Subject: Ball screw linear slide for machine builders

We supply motion units to machine builders, who bolt them into their own assembly, dispensing and light drilling machines. We need a semi-enclosed ball screw slide, sold without a motor. We expect to take 1,000 a year, all of one stroke. It is a middle-priced product: it must not look or feel cheap, but nobody will pay for precision-machine grade.

It needs 420 mm of working stroke, 100 kg of payload lying level and centred on the table, and 2,400 N of thrust along the travel, applied at the table's mounting face. Rapid moves run at 180 mm/s without working thrust. Some customers stand it upright with 30 kg. We want repeatability of 0.02 mm from one side, and no more than 0.06 mm of travel error in 300 mm.

The whole unit must stay within 850 x 185 x 125 mm and 20 kg. Customers fit a NEMA 34 motor with a 14 mm shaft, from which they count on 2.25 N m, or a NEMA 23 for lighter work. Their beds have two rows of M6 clearance holes, 112 mm apart, at spacings that vary along the travel, and two 6 mm dowels 360 mm apart. Their tooling is held with M6 screws. They place their own limit sensors.

The workshops are dry, at 5 to 40 °C, with dust and chips falling from above. People will rest a hand on top, say 100 N, and that must not jam it. When a control fails, the slide will be driven into its end at full thrust, and must not hit metal first.

You have the usual machining, sheet metal, moulding, finishing and assembly, with outside suppliers for castings, extrusions, forgings and standard parts.

The designer's answer:

**What the thrust asks for**

The motor gives 2.25 N m and the customer wants 2,400 N, so the thrust fixes the screw's lead. At 85% efficiency, a 5 mm lead would give 2π × 2.25 × 0.85 / 0.005 = 2,403 N, which leaves nothing for the drag of guides and seals. A 10 mm lead would run slower but give only half of that. I take 4 mm, which gives 2π × 2.25 × 0.85 / 0.004 = 3,004 N. With it, 180 mm/s means 2,700 rpm.

The screw is a rolled 20 x 4 of grade C7. Its root is 17.8 mm across and its bearings are 641.5 mm apart. Taken as simply supported, it whirls at about 5,200 rpm and buckles at π²EI/L² = 24 kN. Both leave ample room.

The finer lead has smaller balls, so its nut is rated at 10.4 kN, where a 20 x 5 has 15.2 kN. At a constant 3,004 N that still gives (10.4 / 3.004)³ = 41 million turns, or about 166 km of travel.

Thrust at the table's top also tips the carriage. The mounting face lies 62.5 mm above the screw, which makes 150 N m. That load case settles the guides.

**Two rails with the screw between them**

One rail beside the screw would be cheaper. With the rail 41.5 mm off the thrust line, 2,400 N would twist the carriage with 100 N m, and the payload would hang to one side. I put a size 20 rail on each side, 83 mm apart, with the screw midway, so that neither moment arises.

Four low blocks stand 69.5 mm apart along the rails. The tipping moment puts 150 / 0.0695 / 2 = 1,080 N on a block. The payload sits 15 mm ahead of the blocks' middle and adds about 350 N to each front block. The worst block therefore sees about 1.4 kN, against a rating of 10.3 kN.

**A channel that is also the housing**

The base has to carry rails, supports, end plates, sensors and bed fixings. Milled from solid, it would start as a 148 x 79 x 725 mm bar of 23 kg. An extrusion brings the undercut slots for nothing, and 1,000 a year pays for the die. I choose 6063-T6.

An extrusion is not straight enough for rails. The die leaves stock on the foot, rail seats and kerbs. The foot is milled first; then seats, kerbs and the support's dowel holes are cut in one clamping. Both rails are pressed outward against their kerbs.

Two slots in the foot, 112 mm apart, take drop-in M6 nuts, so the bed's hole spacing doesn't matter. Two 6 mm holes, 360 mm apart, take the bed's dowels. A slot in each side takes M5 square nuts for sensors.

**Keeping chips out without losing stroke**

Bellows would seal better. If they fold to a sixth of their length, 420 mm of stroke leaves 84 mm of folds at each end. The far end has room for only 26 mm, so the module would grow by about 58 mm, and a hand resting on the bellows would press them into the channel.

Instead, a fixed cover spans the end plates, and the table passes underneath it. The table's wings rise on both sides to 112.5 mm, 8 mm above the cover, and carry the load. The cover's skirts run in two grooves of the table and hang 4.5 mm below the tops of the base's lips. This is an open labyrinth: it is meant to stop falling chips, but not fine dust or liquid.

The cover is a hollow extrusion, 12 mm deep with 2 mm skins. Counting only the skins, I is about 11,000 mm⁴, and 100 N at the middle bends it 1.0 mm. It clears the deck by 2.5 mm, and its skirts clear the floors of the grooves by 1.5 mm.

The table is extruded too, and milled on its belly and wing tops. Eight M6 threads take the tooling. A milled 6061-T6 saddle joins table, blocks and nut.

**Holding the screw at one end**

Fixing both ends would stiffen the screw. But if it warms 30 K more than the base, it wants to grow 0.22 mm, and rigid ends would hold it with up to 18 kN. So one end is fixed and the other slides.

The fixed end has a matched pair of 15 x 32 x 9 angular contact bearings. A steel retainer presses their outer rings against a shoulder. It stands 0.5 mm off the support, so its four M4 screws load the rings and not the block. At 1 N m, each gives about 1 / (0.2 × 0.004) = 1,250 N, or 5 kN in all, which exceeds the thrust. A lock nut clamps the inner rings between two collars.

Thrust acts 29 mm above the rail seats and, at 3,004 N, tips the fixed support with 87 N m. Four M6 screws at 5 kN each, centred 14 mm from the edge, hold 280 N m. Two 6 mm dowels lead the thrust into the base.

At the other end, a sealed 6002 slides in a plain bore. That support has 0.3 mm of play to each kerb, so the carriage can set its position.

**The motor end**

One plate takes both motors. A 73 mm recess centres the NEMA 34, and a 38.1 mm bore inside it centres the NEMA 23, whose flange sits in four corners cut into the recess. A size 14 jaw coupling, rated at 7.5 N m, lies in the channel. It is bored 14 mm for the larger motor; for a NEMA 23, the motor hub is ordered bored 8 or 6.35 mm.

**Running into the end**

Two TPU bumpers stand on each support. At the motor end they meet the domed heads of the nut's upper screws, and at the far end the saddle's rear face. From bumper to bumper the slide travels 424.8 mm.

**Assembly and service**

Plates, supports and saddle are milled and anodised, because their bores and faces need machining anyway. Retainer, collars and lock nut are blackened C45.

The rails go in first. Screw, nut, saddle, blocks and fixed support are built up as one unit and slid in from the motor end. The far row of blocks is already tight against a shoulder of the saddle; the near row finds its own rail and is then tightened. Its outer screws lie under the base's shoulder, so a 4.5 mm hole there passes the key.

The fixed support is dowelled and screwed down. The nut floats with 0.5 mm of air in its bore, and its screws are tightened with the carriage 100 mm from that support. The floating support is tightened with the carriage beside it. Coupling, end plates and table follow.

Five grease nipples point into the open channel. The cover stays off until the unit is greased, and four M4 screws then hold it. The module has no cables; motor, brake and sensors bring their own, outside the base.

**Check against the brief**

- Stroke 420 mm: met, 424.8 mm between bumpers at first touch.
- Thrust 2,400 N: met by calculation, and to be tested. The screw gives 3,004 N at 2.25 N m, which leaves 604 N for the drag of guides and seals. The life of the angular contact pair at constant full thrust depends on its contact angle, and must be agreed with its supplier before we publish one.
- Payload 100 kg level: met, with 1.4 kN on the worst block including 2,400 N of thrust, or 1.7 kN at the 3,004 N that the screw can give.
- Upright with 30 kg: met with a braked motor, as the screw doesn't lock itself. Load and carriage take about 330 N, which leaves about 2,670 N of thrust upward.
- 180 mm/s: to be confirmed by the nut's supplier. The screw allows it, at 52% of its whirling speed, and the motor must still turn it at 2,700 rpm. Many rolled nuts of this size stop at about 2,500 rpm, or 167 mm/s, so this one is ordered for 2,700.
- Repeatability 0.02 mm: to be tested.
- Travel error 0.06 mm in 300: met at 20 °C only, by the C7 grade's 0.052 mm. A screw 20 K warmer grows another 0.07 mm in 300, which makes 0.12 mm. A question for the buyer: does the limit apply at 20 °C, or up to 40 °C, where the control must correct for the screw's warmth?
- Size: met, 755 x 167 x 112.5 mm.
- Mass 20 kg: met on an estimate of 17 kg; to be weighed.
- Motors, bed and tooling: the mounting faces are met. A NEMA 23 shaft 21 mm long enters its hub by only about 8.5 mm, so its grip is to be tested; longer shafts are better.
- Customers' own sensors: met along the side with the table's flag threads, whose slot holds five nuts. To load nuts in the other side, an end plate must come off.
- 5 to 40 °C: the floating end takes up the screw's growth; running at both limits is to be tested.
- Chips from above: to be tested. Fine dust gets in, so the seals of blocks and nut must be run in it too; if they wear, the blocks need a second seal at their outer ends and the nut tighter wipers, which add drag. The model has neither. The longer blocks also leave the bumpers less room for squeeze.
- Hand on the cover: to be tested. It bends 1.0 mm against 1.5 mm of air under the skirts, and the 0.5 mm left must cover its own sag, play in the screw holes and any bow of the extrusion.
- Driven into the end: to be tested, at the full 3,004 N. Rubber is met first, but the domed screw heads press it harder than the flat saddle does. At the far end about 8 mm of squeeze is left before the rear grease nipples reach the support's screw heads.
- Price: not costed; dies, machining and bought parts must be priced before we release the drawings.
- Look and feel: not shown yet. All the aluminium pieces we make are anodised, but the buyer must judge a first sample.

Three more weak spots remain. Greasing needs the cover off, as there is no central port. The retainer works close to the yield of its steel, so its screws must not be overtightened, and a thicker flange must be worked out before release. The screw ports in the base's lips see an estimated 135 MPa at 5 N m, against a yield of 170, and need a tightening test.

design.py (build123d, millimetres) builds the pieces and their assembly, and ends with product, the parts list, where each made piece names the folder of its shop programs. Its other words: bodies: what moves as one, the first standing still; joins: how the copies of a body hold; joints: a tree, each at 0 in the pose drawn; flexible: thin and springy; stops: copies that meet at the end of a range; couples: gears, screws, belts and cables; order: each copy with the way it comes from, and how far; show: about six seconds of the product at work; beside: lies by the product; carries: the load of its use; yearly: how many are made in a year; spec: the ratings, loads, sizes and flows of such a product; tools: tool points with their payload; unit: two parts of one bought reducer or screw. Part 1 of 2:

FILE: design.py
import math

from build123d import *


# Ball screw linear module, sold without a motor. x runs from the motor face to the far end; heights are from the floor.
AXIS_Z = 50
EDGE = 0.7  # chamfer of plates, and lead-in of bores and shaft ends
PITCH = {3: 0.5, 4: 0.7, 5: 0.8, 6: 1, 8: 1.25}  # ISO metric coarse
CLEAR = {4: 4.5, 5: 5.5, 6: 6.6, 8: 9}
COUNTERBORE = {4: (8, 4.3), 5: (10, 5.3), 8: (14, 8.3)}  # diameter, depth for ISO 4762 heads
CAP_HEAD = {4: (7, 4, 3), 5: (8.5, 5, 4), 6: (10, 6, 5), 8: (13, 8, 6)}  # ISO 4762: diameter, height, key
BUTTON_HEAD = {3: (5.7, 1.65, 2), 4: (7.6, 2.2, 2.5), 5: (9.5, 2.75, 3), 6: (10.5, 3.3, 4)}  # ISO 7380
DOWEL_D, DOWEL_L, DOWEL_HOLE, DOWEL_DRILLED = 4, 16, 8.5, 9.2  # ISO 2338 m6
TIGHT, SLIP, REAM_STOCK = -0.02, 0.03, 0.2  # a dowel is pressed into one piece and slips into the other

# Base: the foot is milled flat, and rail seats, kerbs and the thrust dowels' holes are cut from it in one clamping
BASE_L, BASE_W = 725, 148
SHOULDER_Z, SHOULDER_T = 60, 3.5
LIP_Z, LIP_IN, LIP_OUT, LIP_UNDER = 79, 46.5, 55, 65
WALL_IN, NECK_T = 69, 4.5
FLOOR_Z, FLOOR_HALF, RELIEF_Z, RELIEF_HALF = 10, 21, 2, 25
SEAT_Z, SEAT_IN, KERB_H = 21, 29.5, 3.5  # rail seats, and the kerbs that the rails bear against
PORT_Y, PORT_Z, PORT_SLIT, PORT_TAP = 49.5, 74, 2, 23  # M5 screw ports in the lips, for 5 N m: 3 of wall behind the thread, their depth
FOOT_SCREW_Y, FOOT_SCREW_Z, FOOT_SCREW_TAP = 35, 6.5, 16  # M4, their depth
END_DOWEL_Y, END_DOWEL_Z, DOWEL_SLOT_L = 62, 18, 4.8  # one meets a slot in the plate, which takes up their spacing
SIDE_SLOT_Z, SIDE_SLOT = 12.5, (5.3, 2, 8.5, 3.2)  # mouth, lip, width, depth: for DIN 562 M5 nuts, its hollow
TIP_ROOM = 1.5  # behind these nuts, for the tips of their screws
FOOT_SLOT_Y, FOOT_SLOT = 56, (8.2, 4.5, 16.5, 7.7)  # profile slot 8, for drop-in T-slot nuts M6 at 9 N m
FOOT_PIN_D, FOOT_PIN_DEPTH, FOOT_PIN_Y, FOOT_PIN_PITCH = 6, 9, 34, 360  # for two ISO 2338 dowels of the machine's bed, which take the thrust
KEY_HOLE = 4.5  # in each shoulder, for the key of the outer block screws
STRIP_Z, STRIP_H, STRIP_T, STRIP_PLAY = 28, 15.5, 1.5, 0.5
SENSOR_NUT, SENSOR_NUTS = (5, 8, 2.7), 5  # thread, square, thickness
FOOT_NUT_D, FOOT_NUT_L, FOOT_NUT_END, FOOT_NUT_XS = 6, 22, 8, (60, 260, 465, 665)
FOOT_NUT_W, FOOT_NUT_T, FOOT_NUT_BEVEL, FOOT_NUT_RIB, FOOT_NUT_BALL = 13.5, 6.4, 2.4, (7.8, 1.2), 3.5

# End plates
PLATE_T, PLATE_LIFT = 15, 0.5
PLATE_STEP_Z, PLATE_NECK_Z, PLATE_EAVE_Z, PLATE_TOP = 58.5, 63, 98.5, 104.5
INSIDE_R = 6  # hollow corners of milled outlines
NEMA34_PILOT, NEMA34_SQUARE, RECESS_DEPTH = 73, 69.6, 4.5  # the recess centres a NEMA 34 motor; M6
NEMA23_PILOT, NEMA23_SQUARE = 38.1, 47.14  # the bore centres a NEMA 23 motor; M4
NEMA23_ROOM, NEMA23_R = 61, 5  # its flange sits in the corners of the recess
PILOT_PLAY = 0.05
BRACKET_Y, BRACKET_Z = 55, 92  # M6 in the far plate, for a cable chain's bracket
TAIL_ROOM_D, TAIL_ROOM = 26, 4  # in the far plate: the screw's tail turns 5 clear of it
LENGTH = BASE_L + 2 * PLATE_T

# Cover
COVER_L, COVER_W, COVER_H = BASE_L - 0.2, 133, 30
CROWN_HALF, CROWN_STEP, COVER_EAVE, COVER_UNDER = 40, 1, 24, 18
SKIRT_T, COVER_WALL, COVER_WEB, CELL_PITCH, OUTER_WEB_Y = 2.2, 2, 2.2, 12.5, 51
SKIRT_BACK, SKIRT_BACK_H = 1, 17  # the skirts end short, so that a tilted cover doesn't wedge between the plates
COVER_PORT_Y, COVER_PORT_Z, COVER_PORT_BOSS, COVER_PORT_SLIT, COVER_PORT_TAP = 3 * CELL_PITCH, 23, 7.6, 1.7, 14  # M4, their depth
COVER_FITTED_Z = PLATE_TOP - COVER_H  # its skirts' height when it is screwed between the plates
COVER_AT, COVER_TURN = (10.5, -162.5, 0), -0.7
PLATE_OUTLINE = [(BASE_W / 2, PLATE_LIFT, 3), (BASE_W / 2, PLATE_STEP_Z, 3), (COVER_W / 2, PLATE_NECK_Z, INSIDE_R), (COVER_W / 2, PLATE_EAVE_Z, 2), (CROWN_HALF, PLATE_TOP, 4.5)]

# Profile rails, size 20, with low blocks (EGR20, EGH20CA); a straight driver passes the lips to their screws
RAIL_Y, RAIL_X, RAIL_L = 41.5, 423, 580
RAIL_W, RAIL_H, RAIL_WAIST, RAIL_CROWN, RAIL_PITCH, RAIL_SCREWS = 20, 15.5, 15, 14.5, 60, 10
RAIL_HOLE, RAIL_HEAD, RAIL_SINK = 6, 9.5, 8.5
BLOCK_H, BLOCK_GAP, BLOCK_W, BLOCK_L, BLOCK_STEEL = 28, 6, 42, 69.1, 48.1
BLOCK_HOLES, BLOCK_TAP, BLOCK_PORT_Z = (32, 32), 7, 22  # M5, and M6 for grease in one end cap
KERB_Y = RAIL_Y + RAIL_W / 2
RAIL_HOLE_XS = [RAIL_X + (k - (RAIL_SCREWS - 1) / 2) * RAIL_PITCH for k in range(RAIL_SCREWS)]

# Supports of the screw
FIXED_X, FIXED_L, FLOAT_L = 79, 28, 16
FLOAT_X = PLATE_T + BASE_L - FLOAT_L
TOWER_W, EAR_W, EAR_Z = 49, 118, 36.5
SUPPORT_PLAY = 0.6  # between the kerbs: the floating support is set by running the carriage up to it
EAR_SCREW_Y, FIXED_SCREW_XS, FLOAT_SCREW_XS = 41, (7, FIXED_L - 7), (FLOAT_L / 2,)  # M6
THRUST_DOWEL_D, THRUST_DOWEL_L, THRUST_DOWEL_Y, THRUST_HOLE = 6, 24, 34.5, 10  # lead the screw's thrust into the base
PUNCH_HOLE = 4.2  # under each, to drive it out from below
SUPPORT_OUTLINE = [(EAR_W / 2, SEAT_Z), (EAR_W / 2, EAR_Z, 1.5), (TOWER_W / 2, EAR_Z, INSIDE_R), (TOWER_W / 2, AXIS_Z + TOWER_W / 2, 3)]
REBATE_H = KERB_H + 0.5  # under the ears, over the kerbs
FIXED_BEARING, FLOAT_BEARING = (15, 32, 9), (15, 32, 9)  # 7002 and 6002: bore, outside, width
RING_WALL = 2.7  # of their inner rings
FLOAT_SET = 2  # the floating bearing lies so far inside its bore
RETAINER_W, RETAINER_T, RETAINER_R, THROAT_D, RETAINER_TAP = 47, 4, 5, 28, 9  # M4, their depth
SPIGOT_L, SPIGOT_PLAY, SPIGOT_EDGE = 1.5, 0.1, 0.3  # presses the outer rings
RETAINER_GAP = 0.5  # the flange stands off the support, so that the screws, at 1 N m, preload the pair whatever its width
BEARING_X = FIXED_X - RETAINER_GAP + SPIGOT_L
FIXED_SEAT_L = BEARING_X + 2 * FIXED_BEARING[2] - FIXED_X
COLLAR_D, COLLAR_L, COLLAR_EDGE = 20.5, 5, 0.3
LOCK_NUT_D, LOCK_NUT_L, LOCK_PITCH = 26, 8, 1
SET_SCREW_ANGLES, SPANNER_ANGLES, SPANNER_D, SPANNER_DEPTH = (30, 150), (90, 210, 330), 3, 2.5
SET_SCREW_D, SET_SCREW_L, TIP_D, TIP_OUT, TIP_IN = 4, 5, 1.9, 0.9, 1  # with a brass tip

# Bumpers of TPU, 95 Shore A: the stem takes the M3 screw down into the support, so that the whole length can be squeezed
BUMPER_D, BUMPER_L, BUMPER_CUP, DRAFT = 17, 10, 6, 1
STEM_D, STEM_L, STEM_SEAT, BUMPER_FLOOR, BUMPER_HOLE, BUMPER_TAP = 9.8, 4, 10, 2.3, 3.1, 7.5
FAR_BUMPER_SQUARE = 36
HEAD_NEST = 0.6  # the crown of a nut screw enters the cup so far before it touches

# Rolled ball screw 20 x 4, C7, with a DIN 69051 flanged nut
SCREW_D, LEAD, BALL_D, GROOVE_DEPTH = 20, 4, 2.5, 1.1
SHOULDER_X = FIXED_X + FIXED_SEAT_L + COLLAR_L
THREAD_L = FLOAT_X + FLOAT_SET - SHOULDER_X
JOURNAL_L, LOCK_THREAD_L, DRIVE_D, DRIVE_L, TAIL_L = 40, 14, 12, 20, 13
CIRCLIP_GROOVE, CIRCLIP_SLOT = 14.3, 1.1  # DIN 471
NUT_D, NUT_L = 36, 42
FLANGE_D, FLANGE_T, FLANGE_FLATS, NUT_PCD = 58, 10, 44, 47
NUT_ANGLES = (0, 45, 135, 180, 225, 315)
WIPER_D, WIPER_L = 26, 3

# Grease nipples DIN 71412, M6: all five point into the open channel, where a gun's coupler reaches them with the cover off
NIPPLE_AF, NIPPLE_THREAD, NIPPLE_TAP, NIPPLE_BEAD = 9, 5.5, 7.5, 6.5
NIPPLE_B, NIPPLE_C = (45, 8, 4.5, 5), (90, 12.5, 8, 4.5)  # lean of the head, height of the hexagon, height of the bend, neck
NUT_PORT_ANGLE, NUT_PORT_R = 157.5, 28.5  # in the flange's rim, between two screws
NIPPLE_TURN, EXTENSION_L, EXTENSION_AF = 25, 25, 8  # the blocks' nipples lean inward; the front ones stand on extensions

# Jaw coupling, size 14: 30 x 40, 7.5 N m. It is bored for the NEMA 34 motor's 14 shaft, which may reach into the spider;
# for a NEMA 23 motor the motor hub is ordered bored 8 or 6.35
COUPLING_D, HUB_L, JAW_GAP, MOTOR_SHAFT_D, CLAMP_R, CLAMP_SEAT = 30, 14, 12, 14, 10.5, 4
COUPLING_X = SHOULDER_X - JOURNAL_L - DRIVE_L - JAW_GAP / 2  # its middle
COUPLING_TURN = 35

# Table
TABLE_X, TABLE_L, TABLE_W = 345.5, 175, 167
WING_IN, WING_TOP, WING_UNDER = 69.5, 112.5, 63
DECK_HALF, DECK_Z, GROOVE_Z, BELLY_Z = 63, 90, 73, 76
LIP_PLAY, LIP_HEADROOM = 1.5, 3
NOTCH_Z, NOTCH_TOP, NOTCH_FOOT = 82, 18, 24  # over the nut's flange
LOAD_Y, LOAD_PITCH, LOAD_TAP = (TABLE_W / 2 + WING_IN) / 2, 48, 16  # M6, their depth
FLAG_Z, FLAG_PITCH, FLAG_TAP = 88, 15, 8  # M4 in the near wing for a sensor flag, their depth
DECK_SCREW_X, DECK_SCREW_Y, DECK_SCREW_PITCH, DECK_TAP = 94.5, 31, 68, 16.5  # M8, their depth

# Saddle
SADDLE_SET, SADDLE_HALF = 15.5, 44.5  # set back under the table
SADDLE_X, SADDLE_L = TABLE_X + SADDLE_SET, TABLE_L - SADDLE_SET
SADDLE_Z, SADDLE_FLANGE_T = SEAT_Z + BLOCK_H, 6.5
DATUM_Y, DATUM_T, DATUM_H = RAIL_Y + BLOCK_W / 2, 4, 4  # the shoulder that the far row of blocks bears against
SADDLE_W = 2 * (DATUM_Y + DATUM_T)
BOSS_L, BOSS_W, BOSS_Z = 17, 57, 26
NUT_BORE_D, NUT_BORE_L, NUT_TAP = NUT_D + 1, NUT_L - FLANGE_T + 1, 11.5  # the nut floats in the bore until its screws are tightened
TUNNEL_W, TUNNEL_Z = 24, 62  # round the screw, behind the nut
BLOCK_XS, INNER_HEAD_Z, OUTER_HEAD_Z = (52.5, 122), 68, 52.7
SADDLE_DOWELS = [(BLOCK_XS[0], 37), (BLOCK_XS[1], -37)]

SIDES = (-1, 1)
UP, DOWN = (Align.CENTER, Align.CENTER, Align.MIN), (Align.CENTER, Align.CENTER, Align.MAX)


def pair(y, z):
    return [(side * y, z) for side in SIDES]


def square(width, z=AXIS_Z):
    return [spot for rise in SIDES for spot in pair(width / 2, z + rise * width / 2)]


# Hole patterns across the axis (y, z)
PORTS, FOOT_SCREWS, END_DOWELS = pair(PORT_Y, PORT_Z), pair(FOOT_SCREW_Y, FOOT_SCREW_Z), pair(END_DOWEL_Y, END_DOWEL_Z)
COVER_PORTS, COVER_SCREWS = pair(COVER_PORT_Y, COVER_PORT_Z), pair(COVER_PORT_Y, COVER_FITTED_Z + COVER_PORT_Z)
BRACKET_HOLES = pair(BRACKET_Y, BRACKET_Z)
NUT_HOLES = [(NUT_PCD / 2 * math.cos(math.radians(a)), AXIS_Z + NUT_PCD / 2 * math.sin(math.radians(a))) for a in NUT_ANGLES]
TOWER_SQUARE = NUT_PCD * math.sin(math.radians(NUT_ANGLES[1]))  # the fixed support's bumpers stand in line with the nut's upper screws
RETAINER_HOLES, BUMPER_HOLES, FAR_BUMPER_HOLES = square(TOWER_SQUARE), square(TOWER_SQUARE)[2:], square(FAR_BUMPER_SQUARE)[2:]
# Hole patterns from above (x, y), each from its piece's motor end
BASE_RAIL_HOLES = [(x - PLATE_T, side * RAIL_Y) for side in SIDES for x in RAIL_HOLE_XS]
SUPPORT_SCREW_XS = [*(FIXED_X + x for x in FIXED_SCREW_XS), *(FLOAT_X + x for x in FLOAT_SCREW_XS)]
BASE_SUPPORT_HOLES = [(x - PLATE_T, side * EAR_SCREW_Y) for side in SIDES for x in SUPPORT_SCREW_XS]
THRUST_DOWELS = [(FIXED_L / 2, side * THRUST_DOWEL_Y) for side in SIDES]
BASE_THRUST_DOWELS = [(FIXED_X - PLATE_T + x, y) for x, y in THRUST_DOWELS]
FOOT_PINS = [((BASE_L + end * FOOT_PIN_PITCH) / 2, FOOT_PIN_Y) for end in SIDES]
TABLE_DECK_HOLES = [(DECK_SCREW_X + k * DECK_SCREW_PITCH, side * DECK_SCREW_Y) for side in SIDES for k in (-1, 0, 1)]
SADDLE_DECK_HOLES = [(x - SADDLE_SET, y) for x, y in TABLE_DECK_HOLES]
BLOCK_HOLE_XS = [x + end * BLOCK_HOLES[0] / 2 for x in BLOCK_XS for end in SIDES]
INNER_BLOCK_HOLES = [(x, side * (RAIL_Y - BLOCK_HOLES[1] / 2)) for side in SIDES for x in BLOCK_HOLE_XS]
OUTER_BLOCK_HOLES = [(x, side * (RAIL_Y + BLOCK_HOLES[1] / 2)) for side in SIDES for x in BLOCK_HOLE_XS]
KEY_HOLES = [(SADDLE_X - PLATE_T + x, y) for x, y in OUTER_BLOCK_HOLES[1::4]]  # the carriage brings each outer screw under one in turn
TABLE_DOWELS = [(SADDLE_SET + x, y) for x, y in SADDLE_DOWELS]
LOAD_HOLES = [(TABLE_L / 2 + (k - 1.5) * LOAD_PITCH, side * LOAD_Y) for side in SIDES for k in range(4)]
FLAG_XS = [TABLE_L / 2 + end * FLAG_PITCH / 2 for end in SIDES]

# Travel to the bumpers: one pair takes the domed heads of the nut's upper screws and then its flange, the other the saddle's rear face
TRAVEL = (FIXED_X + FIXED_L + BUMPER_L - HEAD_NEST - (SADDLE_X - FLANGE_T - BUTTON_HEAD[6][1]), FLOAT_X - BUMPER_L - (SADDLE_X + SADDLE_L))


def facing(point, way):
    """The place at a point whose z axis points the given way."""
    return Location(Plane(origin=point, z_dir=way))


def end_face(x, way, spots):
    return Locations(*[facing((x, y, z), (way, 0, 0)) for y, z in spots])


def level_face(z, way, spots):
    return Locations(*[facing((x, y, z), (0, 0, way)) for x, y in spots])


def drilled(d, depth):
    Cylinder(d / 2, depth, align=DOWN, mode=Mode.SUBTRACT)


def tapped(d, depth):
    """A blind thread, drilled three pitches deeper."""
    drilled(d, depth)
    drilled(d - PITCH[d], depth + 3 * PITCH[d])


def reamed(fit):
    drilled(DOWEL_D + fit, DOWEL_HOLE)
    drilled(DOWEL_D - REAM_STOCK, DOWEL_DRILLED)


def counterbored(d):
    CounterBoreHole(CLEAR[d] / 2, COUNTERBORE[d][0] / 2, COUNTERBORE[d][1])


def bored(d, depth):
    """A seat with its lead-in."""
    drilled(d, depth)
    Cone(d / 2 - EDGE, d / 2 + EDGE, 2 * EDGE, align=DOWN, mode=Mode.SUBTRACT)


def mirrored(half):
    return [*half, *((-y, *rest) for y, *rest in reversed(half))]


def symmetric(half):
    """A section from its right half, listed from the bottom up; a third number rounds that corner."""
    corners = mirrored(half)
    with BuildSketch() as section:
        Polygon(*[(y, z) for y, z, *_ in corners], align=None)
        for y, z, *radius in corners:
            if radius:
                fillet(section.vertices().sort_by_distance((y, z, 0))[0], radius[0])
    return section.sketch


def t_slot(mouth, lip, width, depth, tip_room=0):
    """Corners of a T-slot: across it, and into the metal."""
    flank = [(mouth / 2, 0, 0.4), (mouth / 2, lip, 0.4), (width / 2, lip, 0.2), (width / 2, lip + depth, 0.2 if tip_room else 2)]
    if tip_room:
        flank += [(mouth / 2, lip + depth, 0.4), (mouth / 2, lip + depth + tip_room, 0.4)]
    return [(-across, into, r) for across, into, r in flank] + flank[::-1]


def base_section(stock=0):
    """The extruded channel; stock is left on the foot, the rail seats and the kerbs."""
    half, under, neck = BASE_W / 2, SHOULDER_Z - SHOULDER_T, LIP_OUT - NECK_T
    with BuildSketch() as section:
        add(symmetric([
            (RELIEF_HALF, RELIEF_Z, 1), (RELIEF_HALF + RELIEF_Z + stock, -stock),
            *[(FOOT_SLOT_Y + across, into, r) if into else (FOOT_SLOT_Y + across, -stock) for across, into, r in t_slot(*FOOT_SLOT)],
            (half - EDGE - stock, -stock), (half, EDGE),
            *[(half - into, SIDE_SLOT_Z + across, r) for across, into, r in t_slot(*SIDE_SLOT, TIP_ROOM)],
            (half, STRIP_Z), (half - STRIP_T, STRIP_Z), (half - STRIP_T, STRIP_Z + STRIP_H), (half, STRIP_Z + STRIP_H),
            (half, SHOULDER_Z, 3.5), (LIP_OUT, SHOULDER_Z, 0.5), (LIP_OUT, LIP_Z, 0.7), (LIP_IN, LIP_Z, 0.7),
            (LIP_IN, LIP_UNDER, 1.5), (neck, SHOULDER_Z, 1.5), (neck, under, 1.5), (WALL_IN, under, 1), (WALL_IN, SEAT_Z + KERB_H, 1.5),
            (KERB_Y - stock, SEAT_Z + KERB_H), (KERB_Y - stock, SEAT_Z + stock), *([(SEAT_IN, SEAT_Z + stock)] if stock else []), (SEAT_IN, SEAT_Z), (FLOOR_HALF, FLOOR_Z, 4)]))
        with Locations(*PORTS):
            Circle((5 - PITCH[5]) / 2, mode=Mode.SUBTRACT)
        with Locations(*pair(LIP_IN, PORT_Z)):
            Rectangle(2 * (PORT_Y - LIP_IN), PORT_SLIT, mode=Mode.SUBTRACT)
    return section.sketch


def make_base():
    with BuildPart() as base:
        extrude(Plane.YZ * base_section(), amount=BASE_L, dir=(1, 0, 0))
        with level_face(SEAT_Z, 1, BASE_RAIL_HOLES):
            drilled(5, SEAT_Z)
        with level_face(SEAT_Z, 1, BASE_SUPPORT_HOLES):
            drilled(6, SEAT_Z)
        with level_face(SEAT_Z, 1, BASE_THRUST_DOWELS):
            drilled(THRUST_DOWEL_D + SLIP, THRUST_HOLE)
            drilled(THRUST_DOWEL_D - REAM_STOCK, THRUST_HOLE + 1)
            drilled(PUNCH_HOLE, SEAT_Z)
        with level_face(0, -1, FOOT_PINS):
            drilled(FOOT_PIN_D + SLIP, FOOT_PIN_DEPTH)
            drilled(FOOT_PIN_D - REAM_STOCK, FOOT_PIN_DEPTH + 1)
        with level_face(LIP_Z, 1, KEY_HOLES):
            drilled(KEY_HOLE, LIP_Z - SHOULDER_Z + SHOULDER_T)
        for x, way in ((0, -1), (BASE_L, 1)):
            with end_face(x, way, PORTS):
                drilled(5, PORT_TAP)
            with end_face(x, way, FOOT_SCREWS):
                tapped(4, FOOT_SCREW_TAP)
            with end_face(x, way, END_DOWELS):
                drilled(DOWEL_D + TIGHT, DOWEL_HOLE)
    return base.part


def make_side_strip():
    with BuildPart() as strip:
        Box(BASE_L - 2 * STRIP_PLAY, STRIP_T, STRIP_H - STRIP_PLAY)
    return strip.part


def plate_blank():
    """What both end plates share. The outer face is at x = 0, the base meets x = PLATE_T."""
    with BuildPart() as plate:
        extrude(Plane.YZ * symmetric(PLATE_OUTLINE), amount=PLATE_T, dir=(1, 0, 0))
        chamfer([edge for face in plate.faces().filter_by(Axis.X) for edge in face.edges()], EDGE)
        with end_face(0, -1, PORTS):
            counterbored(5)
        with end_face(0, -1, FOOT_SCREWS + COVER_SCREWS):
            counterbored(4)
        with end_face(PLATE_T, 1, END_DOWELS):
            reamed(SLIP)
        with BuildSketch(Plane.YZ.offset(PLATE_T)):
            with Locations(END_DOWELS[1]):
                SlotOverall(DOWEL_SLOT_L, DOWEL_D + SLIP)
        extrude(amount=-DOWEL_HOLE, mode=Mode.SUBTRACT)
    return plate.part


def make_motor_plate():
    with BuildPart() as plate:
        add(plate_blank())
        with BuildSketch(Plane.YZ):
            with Locations((0, AXIS_Z)):
                Circle((NEMA34_PILOT + PILOT_PLAY) / 2)
                RectangleRounded(NEMA23_ROOM, NEMA23_ROOM, NEMA23_R)
        extrude(amount=RECESS_DEPTH, mode=Mode.SUBTRACT)
        with end_face(0, -1, [(0, AXIS_Z)]):
            bored(NEMA34_PILOT + PILOT_PLAY, RECESS_DEPTH)
        with end_face(RECESS_DEPTH, -1, [(0, AXIS_Z)]):
            bored(NEMA23_PILOT + PILOT_PLAY, PLATE_T)
        with end_face(0, -1, square(NEMA34_SQUARE)):
            drilled(6, PLATE_T)
        with end_face(0, -1, square(NEMA23_SQUARE)):
            drilled(4, PLATE_T)
    return plate.part


def make_end_plate():
    with BuildPart() as plate:
        add(plate_blank())
        with end_face(0, -1, BRACKET_HOLES):
            drilled(6, PLATE_T)
        with end_face(PLATE_T, 1, [(0, AXIS_Z)]):
            drilled(TAIL_ROOM_D, TAIL_ROOM)
    return plate.part


def cover_section():
    half, low = COVER_W / 2, COVER_UNDER + COVER_WALL
    slope_y, slope_z = CROWN_HALF + CROWN_STEP, COVER_H - CROWN_STEP
    webs = [0, *(side * y for side in SIDES for y in (CELL_PITCH, 2 * CELL_PITCH, COVER_PORT_Y, OUTER_WEB_Y))]
    with BuildSketch() as cells:
        add(symmetric([(half - SKIRT_T, low), (half - SKIRT_T, COVER_EAVE - COVER_WALL + 0.3), (COVER_PORT_Y, slope_z - COVER_WALL + 0.5), (COVER_PORT_Y - 0.7, COVER_H - COVER_WALL)]))
        with Locations(*[(y, COVER_H / 2) for y in webs]):
            Rectangle(COVER_WEB, COVER_H, mode=Mode.SUBTRACT)
        with Locations(*COVER_PORTS):
            Circle(COVER_PORT_BOSS / 2, mode=Mode.SUBTRACT)
        fillet(cells.vertices(), 0.3)
    with BuildSketch() as section:
        add(symmetric([(half - SKIRT_T, COVER_UNDER, 0.6), (half - SKIRT_T, 0, 0.7), (half, 0, 0.7), (half, COVER_EAVE, 1.5), (slope_y, slope_z), (CROWN_HALF, COVER_H)]))
        add(cells.sketch, mode=Mode.SUBTRACT)
        with Locations(*COVER_PORTS):
            Circle((4 - PITCH[4]) / 2, mode=Mode.SUBTRACT)
        with Locations(*pair(COVER_PORT_Y - COVER_PORT_BOSS / 3, COVER_PORT_Z)):
            Rectangle(COVER_PORT_BOSS / 2, COVER_PORT_SLIT, mode=Mode.SUBTRACT)
    return section.sketch


def make_cover():
    with BuildPart() as cover:
        extrude(Plane.YZ * cover_section(), amount=COVER_L, dir=(1, 0, 0))
        for x, way in ((0, -1), (COVER_L, 1)):
            with end_face(x, way, COVER_PORTS):
                drilled(4, COVER_PORT_TAP)
        with Locations((0, 0, 0), (COVER_L, 0, 0)):
            Box(2 * SKIRT_BACK, COVER_W, SKIRT_BACK_H, align=UP, mode=Mode.SUBTRACT)
    return cover.part


def support_blank(length, screw_xs):
    """A tower on two ears, whose foot fits between the kerbs of the base."""
    with BuildPart() as support:
        extrude(Plane.YZ * symmetric(SUPPORT_OUTLINE), amount=length, dir=(1, 0, 0))
        with BuildSketch(Plane.YZ):
            with Locations(*pair((EAR_W / 2 + KERB_Y) / 2, SEAT_Z)):
                Rectangle(EAR_W / 2 - KERB_Y + SUPPORT_PLAY, 2 * REBATE_H)
        extrude(amount=length, mode=Mode.SUBTRACT)
        with level_face(EAR_Z, 1, [(x, side * EAR_SCREW_Y) for x in screw_xs for side in SIDES]):
            drilled(CLEAR[6], EAR_Z)
    return support.part


def bumper_seat():
    drilled(STEM_SEAT, STEM_L)
    tapped(3, STEM_L + BUMPER_TAP)


def make_fixed_support():
    with BuildPart() as support:
        add(support_blank(FIXED_L, FIXED_SCREW_XS))
        with end_face(0, -1, [(0, AXIS_Z)]):
            bored(FIXED_BEARING[1], FIXED_SEAT_L)  # H7
            drilled(THROAT_D, FIXED_L)
        with end_face(0, -1, RETAINER_HOLES):
            tapped(4, RETAINER_TAP)
        with end_face(FIXED_L, 1, BUMPER_HOLES):
            bumper_seat()
        with level_face(SEAT_Z, -1, THRUST_DOWELS):
            drilled(THRUST_DOWEL_D + TIGHT, EAR_Z)
    return support.part


def make_floating_support():
    with BuildPart() as support:
        add(support_blank(FLOAT_L, FLOAT_SCREW_XS))
        with end_face(0, -1, [(0, AXIS_Z)]):
            bored(FLOAT_BEARING[1], FLOAT_L)  # H7 and plain, so that the bearing slides as the screw warms
        with end_face(0, -1, FAR_BUMPER_HOLES):
            bumper_seat()
    return support.part


def make_retainer():
    with BuildPart() as retainer:
        with BuildSketch():
            RectangleRounded(RETAINER_W, RETAINER_W, RETAINER_R)
        extrude(amount=-RETAINER_T)
        Cylinder((FIXED_BEARING[1] - SPIGOT_PLAY) / 2, SPIGOT_L, align=UP)
        chamfer(retainer.edges().sort_by(Axis.Z)[-1], SPIGOT_EDGE)
        Hole(THROAT_D / 2)
        with Locations(*square(TOWER_SQUARE, 0)):
            Hole(CLEAR[4] / 2)
    return retainer.part


def make_collar():
    with BuildPart() as collar:
        Cylinder(COLLAR_D / 2, COLLAR_L, align=UP)
        Hole(FIXED_BEARING[0] / 2)
        chamfer(collar.edges().filter_by(GeomType.CIRCLE), COLLAR_EDGE)
    return collar.part


def on_lock_nut(angle, radius=LOCK_NUT_D / 2):
    way = Vector(math.cos(math.radians(angle)), math.sin(math.radians(angle)), 0)
    return facing(way * radius + Vector(0, 0, LOCK_NUT_L / 2), way)


def make_lock_nut():
    with BuildPart() as nut:
        Cylinder(LOCK_NUT_D / 2, LOCK_NUT_L, align=UP)
        chamfer(nut.edges().filter_by(GeomType.CIRCLE), EDGE)
        Hole(FIXED_BEARING[0] / 2)  # M15 x 1
        with Locations(*[on_lock_nut(a) for a in SET_SCREW_ANGLES]):
            drilled(SET_SCREW_D, LOCK_NUT_D / 2)
        with Locations(*[on_lock_nut(a) for a in SPANNER_ANGLES]):  # for a DIN 1810 B pin spanner
            drilled(SPANNER_D, SPANNER_DEPTH)
    return nut.part


def make_bumper():
    """Its shoulder seats on z = 0, the stem below."""
    lean, floor = math.tan(math.radians(DRAFT)), BUMPER_FLOOR - STEM_L
    with BuildPart() as bumper:
        with BuildSketch(Plane.XZ) as half:
            Polygon((BUMPER_HOLE / 2, -STEM_L), (STEM_D / 2 - STEM_L * lean, -STEM_L), (STEM_D / 2, 0), (BUMPER_D / 2, 0), (BUMPER_D / 2 - BUMPER_L * lean, BUMPER_L),
                    (BUMPER_CUP / 2 + (BUMPER_L - floor) * lean, BUMPER_L), (BUMPER_CUP / 2, floor), (BUMPER_HOLE / 2 + BUMPER_FLOOR * lean, floor), align=None)
            fillet(half.vertices().group_by(Axis.Y)[-1], 0.6)
        revolve(axis=Axis.Z)
    return bumper.part


def make_saddle():
    with BuildPart() as saddle:
        flange_z = SADDLE_Z + SADDLE_FLANGE_T
        section = symmetric([(SADDLE_W / 2, SADDLE_Z), (SADDLE_W / 2, flange_z), (SADDLE_HALF, flange_z), (SADDLE_HALF, BELLY_Z)])
        extrude(Plane.YZ * section, amount=SADDLE_L, dir=(1, 0, 0))
        with Locations((0, DATUM_Y, SADDLE_Z)):
            Box(SADDLE_L, DATUM_T, DATUM_H, align=(Align.MIN, Align.MIN, Align.MAX))
        with Locations((0, 0, BOSS_Z)):  # hangs between the rails, ahead of the blocks
            Box(BOSS_L, BOSS_W, SADDLE_Z - BOSS_Z, align=(Align.MIN, Align.CENTER, Align.MIN))
        with end_face(0, -1, [(0, AXIS_Z)]):
            bored(NUT_BORE_D, NUT_BORE_L)
        with Locations((NUT_BORE_L - TUNNEL_W, 0, TUNNEL_Z)):
            Box(SADDLE_L, TUNNEL_W, TUNNEL_Z - SADDLE_Z, align=(Align.MIN, Align.CENTER, Align.MAX), mode=Mode.SUBTRACT)
        with end_face(0, -1, NUT_HOLES):
            tapped(6, NUT_TAP)
        with level_face(BELLY_Z, 1, SADDLE_DECK_HOLES):
            tapped(8, DECK_TAP)
        with level_face(BELLY_Z, 1, SADDLE_DOWELS):
            reamed(TIGHT)
        with level_face(BELLY_Z, 1, INNER_BLOCK_HOLES):
            CounterBoreHole(CLEAR[5] / 2, COUNTERBORE[5][0] / 2, BELLY_Z - INNER_HEAD_Z)
        with level_face(flange_z, 1, OUTER_BLOCK_HOLES):
            CounterBoreHole(CLEAR[5] / 2, COUNTERBORE[5][0] / 2, flange_z - OUTER_HEAD_Z)
    return saddle.part


def table_section(stock=0):
    """The extruded table: it wraps round the lips of the base, and the cover's skirts run in its grooves. Stock is left on belly and wing tops."""
    slot_in, slot_out, slot_z = LIP_IN - LIP_PLAY, LIP_OUT + LIP_PLAY, LIP_Z + LIP_HEADROOM
    return symmetric([
        (NOTCH_TOP, NOTCH_Z, 3), (NOTCH_FOOT, BELLY_Z), *([(NOTCH_FOOT, BELLY_Z - stock)] if stock else []), (slot_in, BELLY_Z - stock),
        (slot_in, slot_z, 1), (slot_out, slot_z, 1), (slot_out, WING_UNDER, 0.7), (TABLE_W / 2, WING_UNDER, 4.5),
        (TABLE_W / 2, WING_TOP + stock), (WING_IN, WING_TOP + stock), (WING_IN, GROOVE_Z, 1.5), (DECK_HALF, GROOVE_Z, 1.5), (DECK_HALF, DECK_Z, 0.7)])


def make_table():
    with BuildPart() as table:
        extrude(Plane.YZ * table_section(), amount=TABLE_L, dir=(1, 0, 0))
        with level_face(DECK_Z, 1, TABLE_DECK_HOLES):
            counterbored(8)
        with level_face(BELLY_Z, -1, TABLE_DOWELS):
            reamed(SLIP)
        with level_face(WING_TOP, 1, LOAD_HOLES):
            tapped(6, LOAD_TAP)
        with Locations(*[facing((x, -TABLE_W / 2, FLAG_Z), (0, -1, 0)) for x in FLAG_XS]):
            tapped(4, FLAG_TAP)
    return table.part


# Bought parts


def make_ball_screw():
    """Its shoulder is at z = 0, the bearing and drive ends below."""
    ball_r = SCREW_D / 2 - GROOVE_DEPTH + BALL_D / 2
    with BuildPart() as groove:
        with BuildSketch(Plane.XZ):
            with Locations((ball_r, 0)):
                Circle(BALL_D / 2)
        sweep(path=Edge.make_helix(LEAD, LEAD, ball_r), is_frenet=True)
    with BuildPart() as screw:
        Cylinder(SCREW_D / 2, THREAD_L, align=UP, rotation=(0, 0, 90))
        with Locations(*[(0, 0, k * LEAD) for k in range(-1, math.ceil(THREAD_L / LEAD) + 1)]):
            add(groove.part, mode=Mode.SUBTRACT)
        with BuildSketch(Plane.XZ):  # journal with the lock nut's thread and its relief, and the drive end
            journal, drive, relief, end = FIXED_BEARING[0] / 2, DRIVE_D / 2, LOCK_THREAD_L - JOURNAL_L, -JOURNAL_L - DRIVE_L
            Polygon((0, 0), (0, end), (drive - EDGE, end), (drive, end + EDGE), (drive, -JOURNAL_L), (journal - 0.7, -JOURNAL_L), (journal, 0.7 - JOURNAL_L), (journal, relief),
                    (journal - 0.7, relief), (journal - 0.7, relief + 1.5), (journal, relief + 2), (journal, 0), align=None)
        revolve(axis=Axis.Z)
        with BuildSketch(Plane.XZ):  # floating journal with the circlip's groove
            tail, clip, end = FLOAT_BEARING[0] / 2, THREAD_L + FLOAT_BEARING[2], THREAD_L + TAIL_L
            Polygon((0, THREAD_L), (tail, THREAD_L), (tail, clip), (CIRCLIP_GROOVE / 2, clip), (CIRCLIP_GROOVE / 2, clip + CIRCLIP_SLOT), (tail, clip + CIRCLIP_SLOT),
                    (tail, end - EDGE), (tail - EDGE, end), (0, end), align=None)
        revolve(axis=Axis.Z)
    return screw.part


def on_nut_port(depth=0):
    """In the grease port of the nut's rim: z points out of it, x away from the nut's body."""
    way = Vector(math.cos(math.radians(NUT_PORT_ANGLE)), math.sin(math.radians(NUT_PORT_ANGLE)), 0)
    return Location(Plane(origin=way * (NUT_PORT_R - depth) - Vector(0, 0, FLANGE_T / 2), x_dir=(0, 0, -1), z_dir=way))


def make_ball_nut():
    """The flange seats on z = 0; its flats face along y."""
    with BuildPart() as nut:
        Cylinder(FLANGE_D / 2, FLANGE_T, align=DOWN)
        Box(FLANGE_D, FLANGE_FLATS, FLANGE_T, align=DOWN, mode=Mode.INTERSECT)
        with Locations(*[(y, z - AXIS_Z) for y, z in NUT_HOLES]):
            Hole(CLEAR[6] / 2)
        Cylinder(NUT_D / 2, NUT_L - FLANGE_T, align=UP)
        chamfer(nut.edges().filter_by(GeomType.CIRCLE).sort_by(Axis.Z)[-1], 0.8)
        Hole(SCREW_D / 2 + 0.2)
        with Locations((0, 0, WIPER_L - FLANGE_T), (0, 0, NUT_L - FLANGE_T)):
            drilled(WIPER_D, WIPER_L)
        with Locations(on_nut_port()):
            Box(FLANGE_D, FLANGE_D, FLANGE_T, align=UP, mode=Mode.SUBTRACT)
            drilled(6, NIPPLE_TAP)
            drilled(3, NUT_PORT_R)  # the grease's way to the balls
    return nut.part


def make_wiper():
    with BuildPart() as wiper:
        Cylinder(WIPER_D / 2, WIPER_L, align=UP)
        Hole(SCREW_D / 2 + 0.1)
    return wiper.part


def make_grease_nipple(angle, body, bend, neck):
    """The hexagon seats on z = 0, and the head leans toward +x."""
    way, bead = Vector(math.sin(math.radians(angle)), 0, math.cos(math.radians(angle))), NIPPLE_BEAD / 2
    with BuildPart() as nipple:
        Cylinder(3, NIPPLE_THREAD, align=DOWN)
        chamfer(nipple.edges().group_by(Axis.Z)[0], 0.6)
        with BuildSketch():
            RegularPolygon(NIPPLE_AF / 2, 6, major_radius=False, rotation=30)
        extrude(amount=body)
        with BuildSketch(Plane(origin=(0, 0, bend), x_dir=(way.Z, 0, -way.X), z_dir=(0, -1, 0))):
            Polygon((0, 0), (3, 0), (3, neck), (2.45, neck + 1.4), (2.45, neck + 2.8), (bead, neck + 3.8), (bead, neck + 4.9), (1.6, neck + 7.5),
                    (1, neck + 7.5), (1, neck + 7), (0, neck + 7), align=None)
        revolve(axis=Axis((0, 0, bend), way))
        with Locations((0, 0, bend)):
            drilled(2.5, bend + NIPPLE_THREAD)
    return nipple.part


def make_nipple_extension():
    with BuildPart() as extension:
        Cylinder(3, NIPPLE_THREAD, align=DOWN)
        chamfer(extension.edges().group_by(Axis.Z)[0], 0.6)
        with BuildSketch():
            RegularPolygon(EXTENSION_AF / 2, 6, major_radius=False, rotation=30)
        extrude(amount=EXTENSION_L)
        Hole(1.25)
        with Locations((0, 0, EXTENSION_L)):
            drilled(6, NIPPLE_TAP)
    return extension.part


def rail_section(play=0):
    w, waist, h = RAIL_W / 2 + play, RAIL_WAIST / 2 + play, RAIL_H
    return symmetric([(w, -play), (w, 0.35 * h), (waist, 0.5 * h), (waist, 0.62 * h), (w, 0.76 * h), (w, 0.84 * h + play), (RAIL_CROWN / 2 + play, h + play)])


def make_rail():
    with BuildPart() as rail:
        extrude(Plane.YZ * rail_section(), amount=RAIL_L / 2, both=True)
        chamfer([edge for face in rail.faces().filter_by(Axis.X) for edge in face.edges()], 0.3)  # leads the blocks on
        with Locations((0, 0, RAIL_H)), GridLocations(RAIL_PITCH, 1, RAIL_SCREWS, 1):
            CounterBoreHole(RAIL_HOLE / 2, RAIL_HEAD / 2, RAIL_SINK)
    return rail.part


def make_guide_block():
    height = BLOCK_H - BLOCK_GAP
    with BuildPart() as block:
        with Locations((0, 0, BLOCK_GAP)):
            Box(BLOCK_STEEL, BLOCK_W, height, align=UP)
            chamfer(block.edges().filter_by(Axis.X).group_by(Axis.Z)[-1], 0.5)
            Box(BLOCK_L, BLOCK_W - 1, height - 0.8, align=UP)  # end caps and seals
        with Locations(facing((BLOCK_L / 2, 0, BLOCK_PORT_Z), (1, 0, 0))):
            drilled(6, NIPPLE_TAP)
        extrude(Plane.YZ * rail_section(0.15), amount=BLOCK_L, both=True, mode=Mode.SUBTRACT)
        with Locations((0, 0, BLOCK_H)), GridLocations(*BLOCK_HOLES, 2, 2):
            drilled(5, BLOCK_TAP)
    return block.part


def make_inner_ring(bore, outside, width):
    with BuildPart() as ring:
        Cylinder(bore / 2 + RING_WALL, width, align=UP)
        Hole(bore / 2)
    return ring.part


def make_outer_ring(bore, outside, width):
    """With the balls and seals, which lie a little under its faces."""
    with BuildPart() as ring:
        Cylinder(outside / 2, width, align=UP)
        chamfer(ring.edges().filter_by(GeomType.CIRCLE), 0.3)
        Hole(bore / 2 + RING_WALL + 0.05)
        with Locations((0, 0, 0), (0, 0, width)):
            Cylinder(outside / 2 - 2, 0.8, mode=Mode.SUBTRACT)
    return ring.part


def make_circlip():
    inner, lug, back, hole, wide, gap = CIRCLIP_GROOVE / 2, 3.6, 2.2, 1.7, 3.4, 3.3
    across = (gap + wide) / 2
    with BuildPart() as clip:
        with BuildSketch():
            with Locations((0, 0.2 * back)):
                Circle(inner + 0.8 * back)
            with Locations(*pair(across, -0.6 * inner)):
                Rectangle(wide, inner + lug, align=(Align.CENTER, Align.MAX))
            Circle(inner + lug, mode=Mode.INTERSECT)
            Circle(inner, mode=Mode.SUBTRACT)
            Rectangle(gap, inner + 2 * lug, align=(Align.CENTER, Align.MAX), mode=Mode.SUBTRACT)
            with Locations(*pair(across, -math.sqrt((inner + lug - hole) ** 2 - across**2))):
                Circle(hole / 2, mode=Mode.SUBTRACT)
        extrude(amount=1)
    return clip.part


def jaw_section(angles):
    """Jaws of the coupling, each an eighth of a turn wide."""
    with BuildSketch() as jaws:
        for angle in angles:
            Polygon((0, 0), *[(COUPLING_D * math.cos(a), COUPLING_D * math.sin(a)) for a in map(math.radians, (angle - 22.5, angle + 22.5))], align=None)
        Circle(COUPLING_D / 2, mode=Mode.INTERSECT)
        Circle(MOTOR_SHAFT_D / 2 + 2, mode=Mode.SUBTRACT)
    return jaws.sketch


CLAMP_AT = facing((-CLAMP_SEAT, CLAMP_R, (JAW_GAP + HUB_L) / 2), (-1, 0, 0))


def make_hub(bore, jaw_angle):
    """A slit clamping hub with two jaws; z = 0 is the coupling's middle."""
    with BuildPart() as hub:
        with Locations((0, 0, JAW_GAP / 2)):
            Cylinder(COUPLING_D / 2, HUB_L, align=UP)
            chamfer(hub.edges().sort_by(Axis.Z)[-1], EDGE)
            Hole(bore / 2)
            Box(1.2, COUPLING_D, HUB_L, align=(Align.CENTER, Align.MIN, Align.MIN), mode=Mode.SUBTRACT)
        with Locations(CLAMP_AT):
            drilled(CLEAR[4], CLAMP_SEAT)
            Cylinder(CAP_HEAD[4][0] / 2 + 0.1, COUPLING_D / 2, align=UP, mode=Mode.SUBTRACT)
            drilled(4, COUPLING_D)
        extrude(Plane.XY.offset(JAW_GAP / 2) * jaw_section((jaw_angle, jaw_angle + 180)), amount=JAW_GAP - 1, dir=(0, 0, -1))
    return hub.part


def make_spider():
    with BuildPart() as spider:
        with BuildSketch():
            Circle(COUPLING_D / 2 - 0.1)
            add(jaw_section((45, 135, 225, 315)), mode=Mode.SUBTRACT)
            Circle(MOTOR_SHAFT_D / 2 + 0.3, mode=Mode.SUBTRACT)
        extrude(amount=JAW_GAP / 2 - 1, both=True)
    return spider.part


def make_screw(d, length, button=False):
    """ISO 4762 socket cap screw, or ISO 7380 button head."""
    head, height, key = (BUTTON_HEAD if button else CAP_HEAD)[d]
    with BuildPart() as screw:
        if button:
            with BuildSketch(Plane.XZ):
                with BuildLine():
                    rim, crown = (head / 2, 0.15 * height), (0.25 * head, height)
                    Polyline(crown, (0, height), (0, 0), (head / 2, 0), rim)
                    RadiusArc(rim, crown, -d)
                make_face()
            revolve(axis=Axis.Z)
        else:
            Cylinder(head / 2, height, align=UP)
            chamfer(screw.edges().sort_by(Axis.Z)[-1], 0.08 * d)
        Cylinder(d / 2, length, align=DOWN)
        chamfer(screw.edges().sort_by(Axis.Z)[0], 0.12 * d)
        with BuildSketch(Plane.XY.offset(height)):
            RegularPolygon(key / 2, 6, major_radius=False)
        extrude(amount=-0.55 * height, mode=Mode.SUBTRACT)
    return screw.part


def make_set_screw():
    with BuildPart() as screw:
        with Locations((0, 0, TIP_OUT)):
            Cylinder(SET_SCREW_D / 2, SET_SCREW_L - TIP_OUT, align=UP)
            chamfer(screw.edges().filter_by(GeomType.CIRCLE), 0.3)
            Cylinder(TIP_D / 2, TIP_IN, align=UP, mode=Mode.SUBTRACT)
        with BuildSketch(Plane.XY.offset(SET_SCREW_L)):
            RegularPolygon(1, 6, major_radius=False)
        extrude(amount=-1.5, mode=Mode.SUBTRACT)
    return screw.part


def make_brass_tip():
    with BuildPart() as tip:
        Cylinder(TIP_D / 2, TIP_OUT + TIP_IN, align=UP)
    return tip.part


def make_dowel(d, length):
    with BuildPart() as dowel:
        Cylinder(d / 2, length, align=UP)
        chamfer(dowel.edges().filter_by(GeomType.CIRCLE), 0.1 * d)
    return dowel.part


def make_square_nut(d, width, thickness):
    with BuildPart() as nut:
        Box(width, width, thickness, align=UP)
        chamfer(nut.edges().filter_by(Axis.X) + nut.edges().filter_by(Axis.Y), 0.2)
        Hole(d / 2)
    return nut.part


def make_slot_nut():
    """Its shoulders bear on the slot's lips at z = 0, its rib stands in the mouth above; a sprung ball on the slot's floor keeps it in place."""
    half, (rib_w, rib_h) = FOOT_NUT_W / 2, FOOT_NUT_RIB
    with BuildPart() as nut:
        section = symmetric([(half - FOOT_NUT_BEVEL, -FOOT_NUT_T), (half, FOOT_NUT_BEVEL - FOOT_NUT_T), (half, 0), (rib_w / 2, 0), (rib_w / 2, rib_h)])
        extrude(Plane.YZ.offset(-FOOT_NUT_END) * section, amount=FOOT_NUT_L, dir=(1, 0, 0))
        with Locations((FOOT_NUT_L - FOOT_NUT_END - FOOT_NUT_BALL / 2 - 0.6, 0, FOOT_NUT_BALL / 2 - FOOT_SLOT[3])):
            Sphere(FOOT_NUT_BALL / 2)
        Hole(FOOT_NUT_D / 2)
    return nut.part


def on_axis(x, turn=0):
    """The place on the screw's axis whose z runs along it, and whose y points up."""
    return Location(Plane(origin=(x, 0, AXIS_Z), x_dir=(0, 1, 0), z_dir=(1, 0, 0))) * Rot(0, 0, turn)


def along(x, way, spots):
    return [facing((x, y, z), (way, 0, 0)) for y, z in spots]


def upright(x0, z, spots):
    return [Location((x0 + x, y, z)) for x, y in spots]


def at_both_ends(inset, spots):
    return along(inset, -1, spots) + along(LENGTH - inset, 1, spots)


def at_block_port(side, end, out=0, turn=0):
    """At the outer end of a guide block: z points along the rail, and x up, or inward by turn."""
    x = SADDLE_X + BLOCK_XS[end > 0] + end * (BLOCK_L / 2 + out)
    up = (0, -side * math.sin(math.radians(turn)), math.cos(math.radians(turn)))
    return Location(Plane(origin=(x, side * RAIL_Y, SEAT_Z + BLOCK_PORT_Z), x_dir=up, z_dir=(end, 0, 0)))

if __name__ == "__main__":
    strip, rail, block, collar, bumper, wiper = make_side_strip(), make_rail(), make_guide_block(), make_collar(), make_bumper(), make_wiper()
    dowel, thrust_dowel = make_dowel(DOWEL_D, DOWEL_L), make_dowel(THRUST_DOWEL_D, THRUST_DOWEL_L)
    fixed_inner, fixed_outer, set_screw, brass_tip = make_inner_ring(*FIXED_BEARING), make_outer_ring(*FIXED_BEARING), make_set_screw(), make_brass_tip()
    sensor_nut, foot_nut, block_nipple, extension = make_square_nut(*SENSOR_NUT), make_slot_nut(), make_grease_nipple(*NIPPLE_B), make_nipple_extension()
    m4x12, m4x25, m5x20, m5x25, m5x30, m6x30, m8x20 = (make_screw(*size) for size in ((4, 12), (4, 25), (5, 20), (5, 25), (5, 30), (6, 30), (8, 20)))
    button_m3x8, button_m4x12, button_m5x10, button_m6x20 = (make_screw(*size, button=True) for size in ((3, 8), (4, 12), (5, 10), (6, 20)))

    bearing_places = [on_axis(BEARING_X + k * FIXED_BEARING[2]) for k in (0, 1)]
    lock_nut_place = on_axis(BEARING_X - COLLAR_L - LOCK_NUT_L)
    set_screw_places = [lock_nut_place * on_lock_nut(a, FIXED_BEARING[0] / 2) for a in SET_SCREW_ANGLES]
    hub_places = [on_axis(COUPLING_X, COUPLING_TURN), on_axis(COUPLING_X, COUPLING_TURN) * Rot(0, 180, 0)]
    bumper_places = along(FIXED_X + FIXED_L, 1, BUMPER_HOLES) + along(FLOAT_X, -1, FAR_BUMPER_HOLES)
    sensor_nut_places = [Location((PLATE_T + (k + 0.6) * (SENSOR_NUT[1] + 0.2), SIDE_SLOT[1] - BASE_W / 2, SIDE_SLOT_Z - (SIDE_SLOT[2] - SENSOR_NUT[1]) / 2), (-90, 0, 0)) for k in range(SENSOR_NUTS)]

    assembly = Compound(children=[
        Location((PLATE_T, 0, 0)) * make_base(),  # Base-1
        *[Location((LENGTH / 2, side * (BASE_W - STRIP_T) / 2, STRIP_Z + STRIP_H / 2)) * strip for side in SIDES],  # Side strip
        Location((0, 0, 0)) * make_motor_plate(),  # Motor plate-1
        Location((LENGTH, 0, 0), (0, 0, 180)) * make_end_plate(),  # End plate-1
        *[place * m5x30 for place in at_both_ends(COUNTERBORE[5][1], PORTS)],  # Upper plate screw
        *[place * m4x25 for place in at_both_ends(COUNTERBORE[4][1], FOOT_SCREWS)],  # Lower plate screw
        *[place * dowel for place in at_both_ends(PLATE_T + DOWEL_HOLE, END_DOWELS)],  # Plate dowel
        *[place * sensor_nut for place in sensor_nut_places],  # Sensor nut
        *[Location((PLATE_T + x, side * FOOT_SLOT_Y, FOOT_SLOT[1]), (180, 0, 0)) * foot_nut for side in SIDES for x in FOOT_NUT_XS],  # Mounting nut
        *[Location((RAIL_X, side * RAIL_Y, SEAT_Z)) * rail for side in SIDES],  # Rail
        *[place * m5x20 for place in upright(PLATE_T, SEAT_Z + RAIL_H - RAIL_SINK, BASE_RAIL_HOLES)],  # Rail screw
        Location((FIXED_X, 0, 0)) * make_fixed_support(),  # Fixed support-1
        Location((FLOAT_X, 0, 0)) * make_floating_support(),  # Floating support-1
        *[place * m6x30 for place in upright(PLATE_T, EAR_Z, BASE_SUPPORT_HOLES)],  # Support screw
        *[place * thrust_dowel for place in upright(FIXED_X, EAR_Z - THRUST_DOWEL_L, THRUST_DOWELS)],  # Thrust dowel
        *[place * fixed_outer for place in bearing_places],  # Fixed bearing outer ring
        *[place * fixed_inner for place in bearing_places],  # Fixed bearing inner ring
        on_axis(FIXED_X - RETAINER_GAP) * make_retainer(),  # Retainer-1
        *[place * button_m4x12 for place in along(FIXED_X - RETAINER_GAP - RETAINER_T, -1, RETAINER_HOLES)],  # Retainer screw
        *[place * bumper for place in bumper_places],  # Bumper
        *[place * Pos(0, 0, BUMPER_FLOOR - STEM_L) * button_m3x8 for place in bumper_places],  # Bumper screw
        on_axis(SHOULDER_X) * make_ball_screw(),  # Ball screw-1
        *[on_axis(x - COLLAR_L) * collar for x in (SHOULDER_X, BEARING_X)],  # Collar
        lock_nut_place * make_lock_nut(),  # Lock nut-1
        *[place * set_screw for place in set_screw_places],  # Set screw
        *[place * brass_tip for place in set_screw_places],  # Set screw tip
        on_axis(SHOULDER_X + THREAD_L) * make_outer_ring(*FLOAT_BEARING),  # Floating bearing outer ring-1
        on_axis(SHOULDER_X + THREAD_L) * make_inner_ring(*FLOAT_BEARING),  # Floating bearing inner ring-1
        on_axis(SHOULDER_X + THREAD_L + FLOAT_BEARING[2]) * make_circlip(),  # Circlip-1
        hub_places[0] * make_hub(DRIVE_D, 45),  # Coupling screw hub-1
        hub_places[1] * make_hub(MOTOR_SHAFT_D, 45),  # Coupling motor hub-1
        hub_places[0] * make_spider(),  # Coupling spider-1
        *[place * CLAMP_AT * m4x12 for place in hub_places],  # Clamp screw
        on_axis(SADDLE_X) * make_ball_nut(),  # Ball nut-1
        *[on_axis(SADDLE_X - FLANGE_T + x) * wiper for x in (0, NUT_L - WIPER_L)],  # Wiper
        on_axis(SADDLE_X) * on_nut_port() * make_grease_nipple(*NIPPLE_C),  # Grease nipple-1
        *[place * button_m6x20 for place in along(SADDLE_X - FLANGE_T, -1, NUT_HOLES)],  # Nut screw
        Location((SADDLE_X, 0, 0)) * make_saddle(),  # Saddle-1
        *[Location((SADDLE_X + x, side * RAIL_Y, SEAT_Z), (0, 0, turn)) * block for side in SIDES for x, turn in zip(BLOCK_XS, (180, 0))],  # Guide block
        *[at_block_port(side, -1) * extension for side in SIDES],  # Nipple extension
        *[at_block_port(side, end, out, NIPPLE_TURN) * block_nipple for end, out in zip(SIDES, (EXTENSION_L, 0)) for side in SIDES],  # Block nipple
        *[place * m5x25 for place in upright(SADDLE_X, INNER_HEAD_Z, INNER_BLOCK_HOLES)],  # Inner block screw
        *[place * button_m5x10 for place in upright(SADDLE_X, OUTER_HEAD_Z, OUTER_BLOCK_HOLES)],  # Outer block screw
        *[place * dowel for place in upright(SADDLE_X, BELLY_Z - DOWEL_HOLE, SADDLE_DOWELS)],  # Table dowel
        Location((TABLE_X, 0, 0)) * make_table(),  # Table-1
        *[place * m8x20 for place in upright(TABLE_X, DECK_Z - COUNTERBORE[8][1], TABLE_DECK_HOLES)],  # Deck screw
        Location(COVER_AT, (0, 0, COVER_TURN)) * make_cover(),  # Cover-1
    ])


def copies(name, last, first=1):
    return [f"{name}-{k}" for k in range(first, last + 1)]


def thread(d, start, end, male=False, pitch=None):
    return {"male": male, "d": d, "pitch": pitch or PITCH[d], "from": start, "to": end}


def put(names, way, travel):
    return {"put": [names] if isinstance(names, str) else names, "from": way, "travel": travel}


ABOVE, BELOW, MOTOR_END, FAR_END = [0, 0, 1], [0, 0, -1], [-1, 0, 0], [1, 0, 0]
EXTRUDED, PLATE = "aluminium 6063-T6", "aluminium 6061-T6"
ANODISED, BLACK, BRIGHT = "anodised aluminium", "blackened steel", "nickel steel"
BALL_SCREW = f"ball screw and nut 20 x 4, C7, 10.4 kN, for 2,700 rpm, thread {THREAD_L:g} long, ends machined"
COUPLING = "jaw coupling size 14, 30 x 40, clamping hubs bored 12 and 14, spider bored through, 7.5 N m"
ANGULAR = "angular contact ball bearing 7002, 15 x 32 x 9, sealed, matched face to face"
SET_SCREW = "set screw with brass tip M4 x 5, socket 2"
CLAMP_THREAD = [thread(4, [0.6, CLAMP_R, (JAW_GAP + HUB_L) / 2], [10.5, CLAMP_R, (JAW_GAP + HUB_L) / 2])]
NIPPLE_STUD = thread(6, [0, 0, -NIPPLE_THREAD], [0, 0, 0], True)
PAYLOAD_KG, THRUST, TORQUE = 100, 2400, 2.25  # level; N asked for, of the 3,004 that the screw gives at 85%; N m that a NEMA 34 motor of 4.5 N m gives in use
DEGREES_A_MM = -360 / LEAD  # right hand: turned forward about +x, the screw draws the nut toward the motor

product = {
    "name": "Ball screw linear slide module, semi-enclosed, 148 wide, 420 stroke",
    "yearly": 1000,
    "pieces": {
        "Base": {"folder": "base", "material": EXTRUDED, "finish": ANODISED},
        "Cover": {"folder": "cover", "material": EXTRUDED, "finish": ANODISED},
        "Table": {"folder": "table", "material": EXTRUDED, "finish": ANODISED},
        "Saddle": {"folder": "saddle", "material": PLATE, "finish": ANODISED},
        "Motor plate": {"folder": "motor_plate", "material": PLATE, "finish": ANODISED},
        "End plate": {"folder": "end_plate", "material": PLATE, "finish": ANODISED},
        "Fixed support": {"folder": "fixed_support", "material": PLATE, "finish": ANODISED},
        "Floating support": {"folder": "floating_support", "material": PLATE, "finish": ANODISED},
        "Retainer": {"folder": "retainer", "material": "steel C45", "finish": BLACK},
        "Collar": {"folder": "collar", "material": "steel C45", "finish": BLACK},
        "Lock nut": {"folder": "lock_nut", "material": "steel C45", "finish": BLACK, "threads": [thread(FIXED_BEARING[0], [0, 0, 0], [0, 0, LOCK_NUT_L], pitch=LOCK_PITCH)]},
        "Bumper": {"folder": "bumper", "material": "TPU", "finish": "#7f93b8 plastic"},
        "Side strip": {"folder": "side_strip", "material": "PVC", "finish": "#0f5a48 plastic"},
        "Ball screw": {"bought": BALL_SCREW, "material": "bearing steel", "finish": "bright steel", "grams": 1500,
                       "threads": [thread(FIXED_BEARING[0], [0, 0, -JOURNAL_L], [0, 0, LOCK_THREAD_L - JOURNAL_L], True, LOCK_PITCH)]},
        "Ball nut": {"bought": BALL_SCREW, "material": "bearing steel", "finish": "dark grey steel", "grams": 290,
                     "threads": [thread(6, *[list(on_nut_port(depth).position) for depth in (0, NIPPLE_TAP)])]},
        "Wiper": {"bought": BALL_SCREW, "material": "PA6", "finish": "white plastic", "grams": 0.7},
        "Grease nipple": {"bought": "grease nipple M6, DIN 71412 C, 90 degrees", "material": "zinc steel", "finish": "zinc steel", "grams": 8.3, "threads": [NIPPLE_STUD]},
        "Block nipple": {"bought": "grease nipple M6, DIN 71412 B, 45 degrees", "material": "zinc steel", "finish": "zinc steel", "grams": 6.1, "threads": [NIPPLE_STUD]},
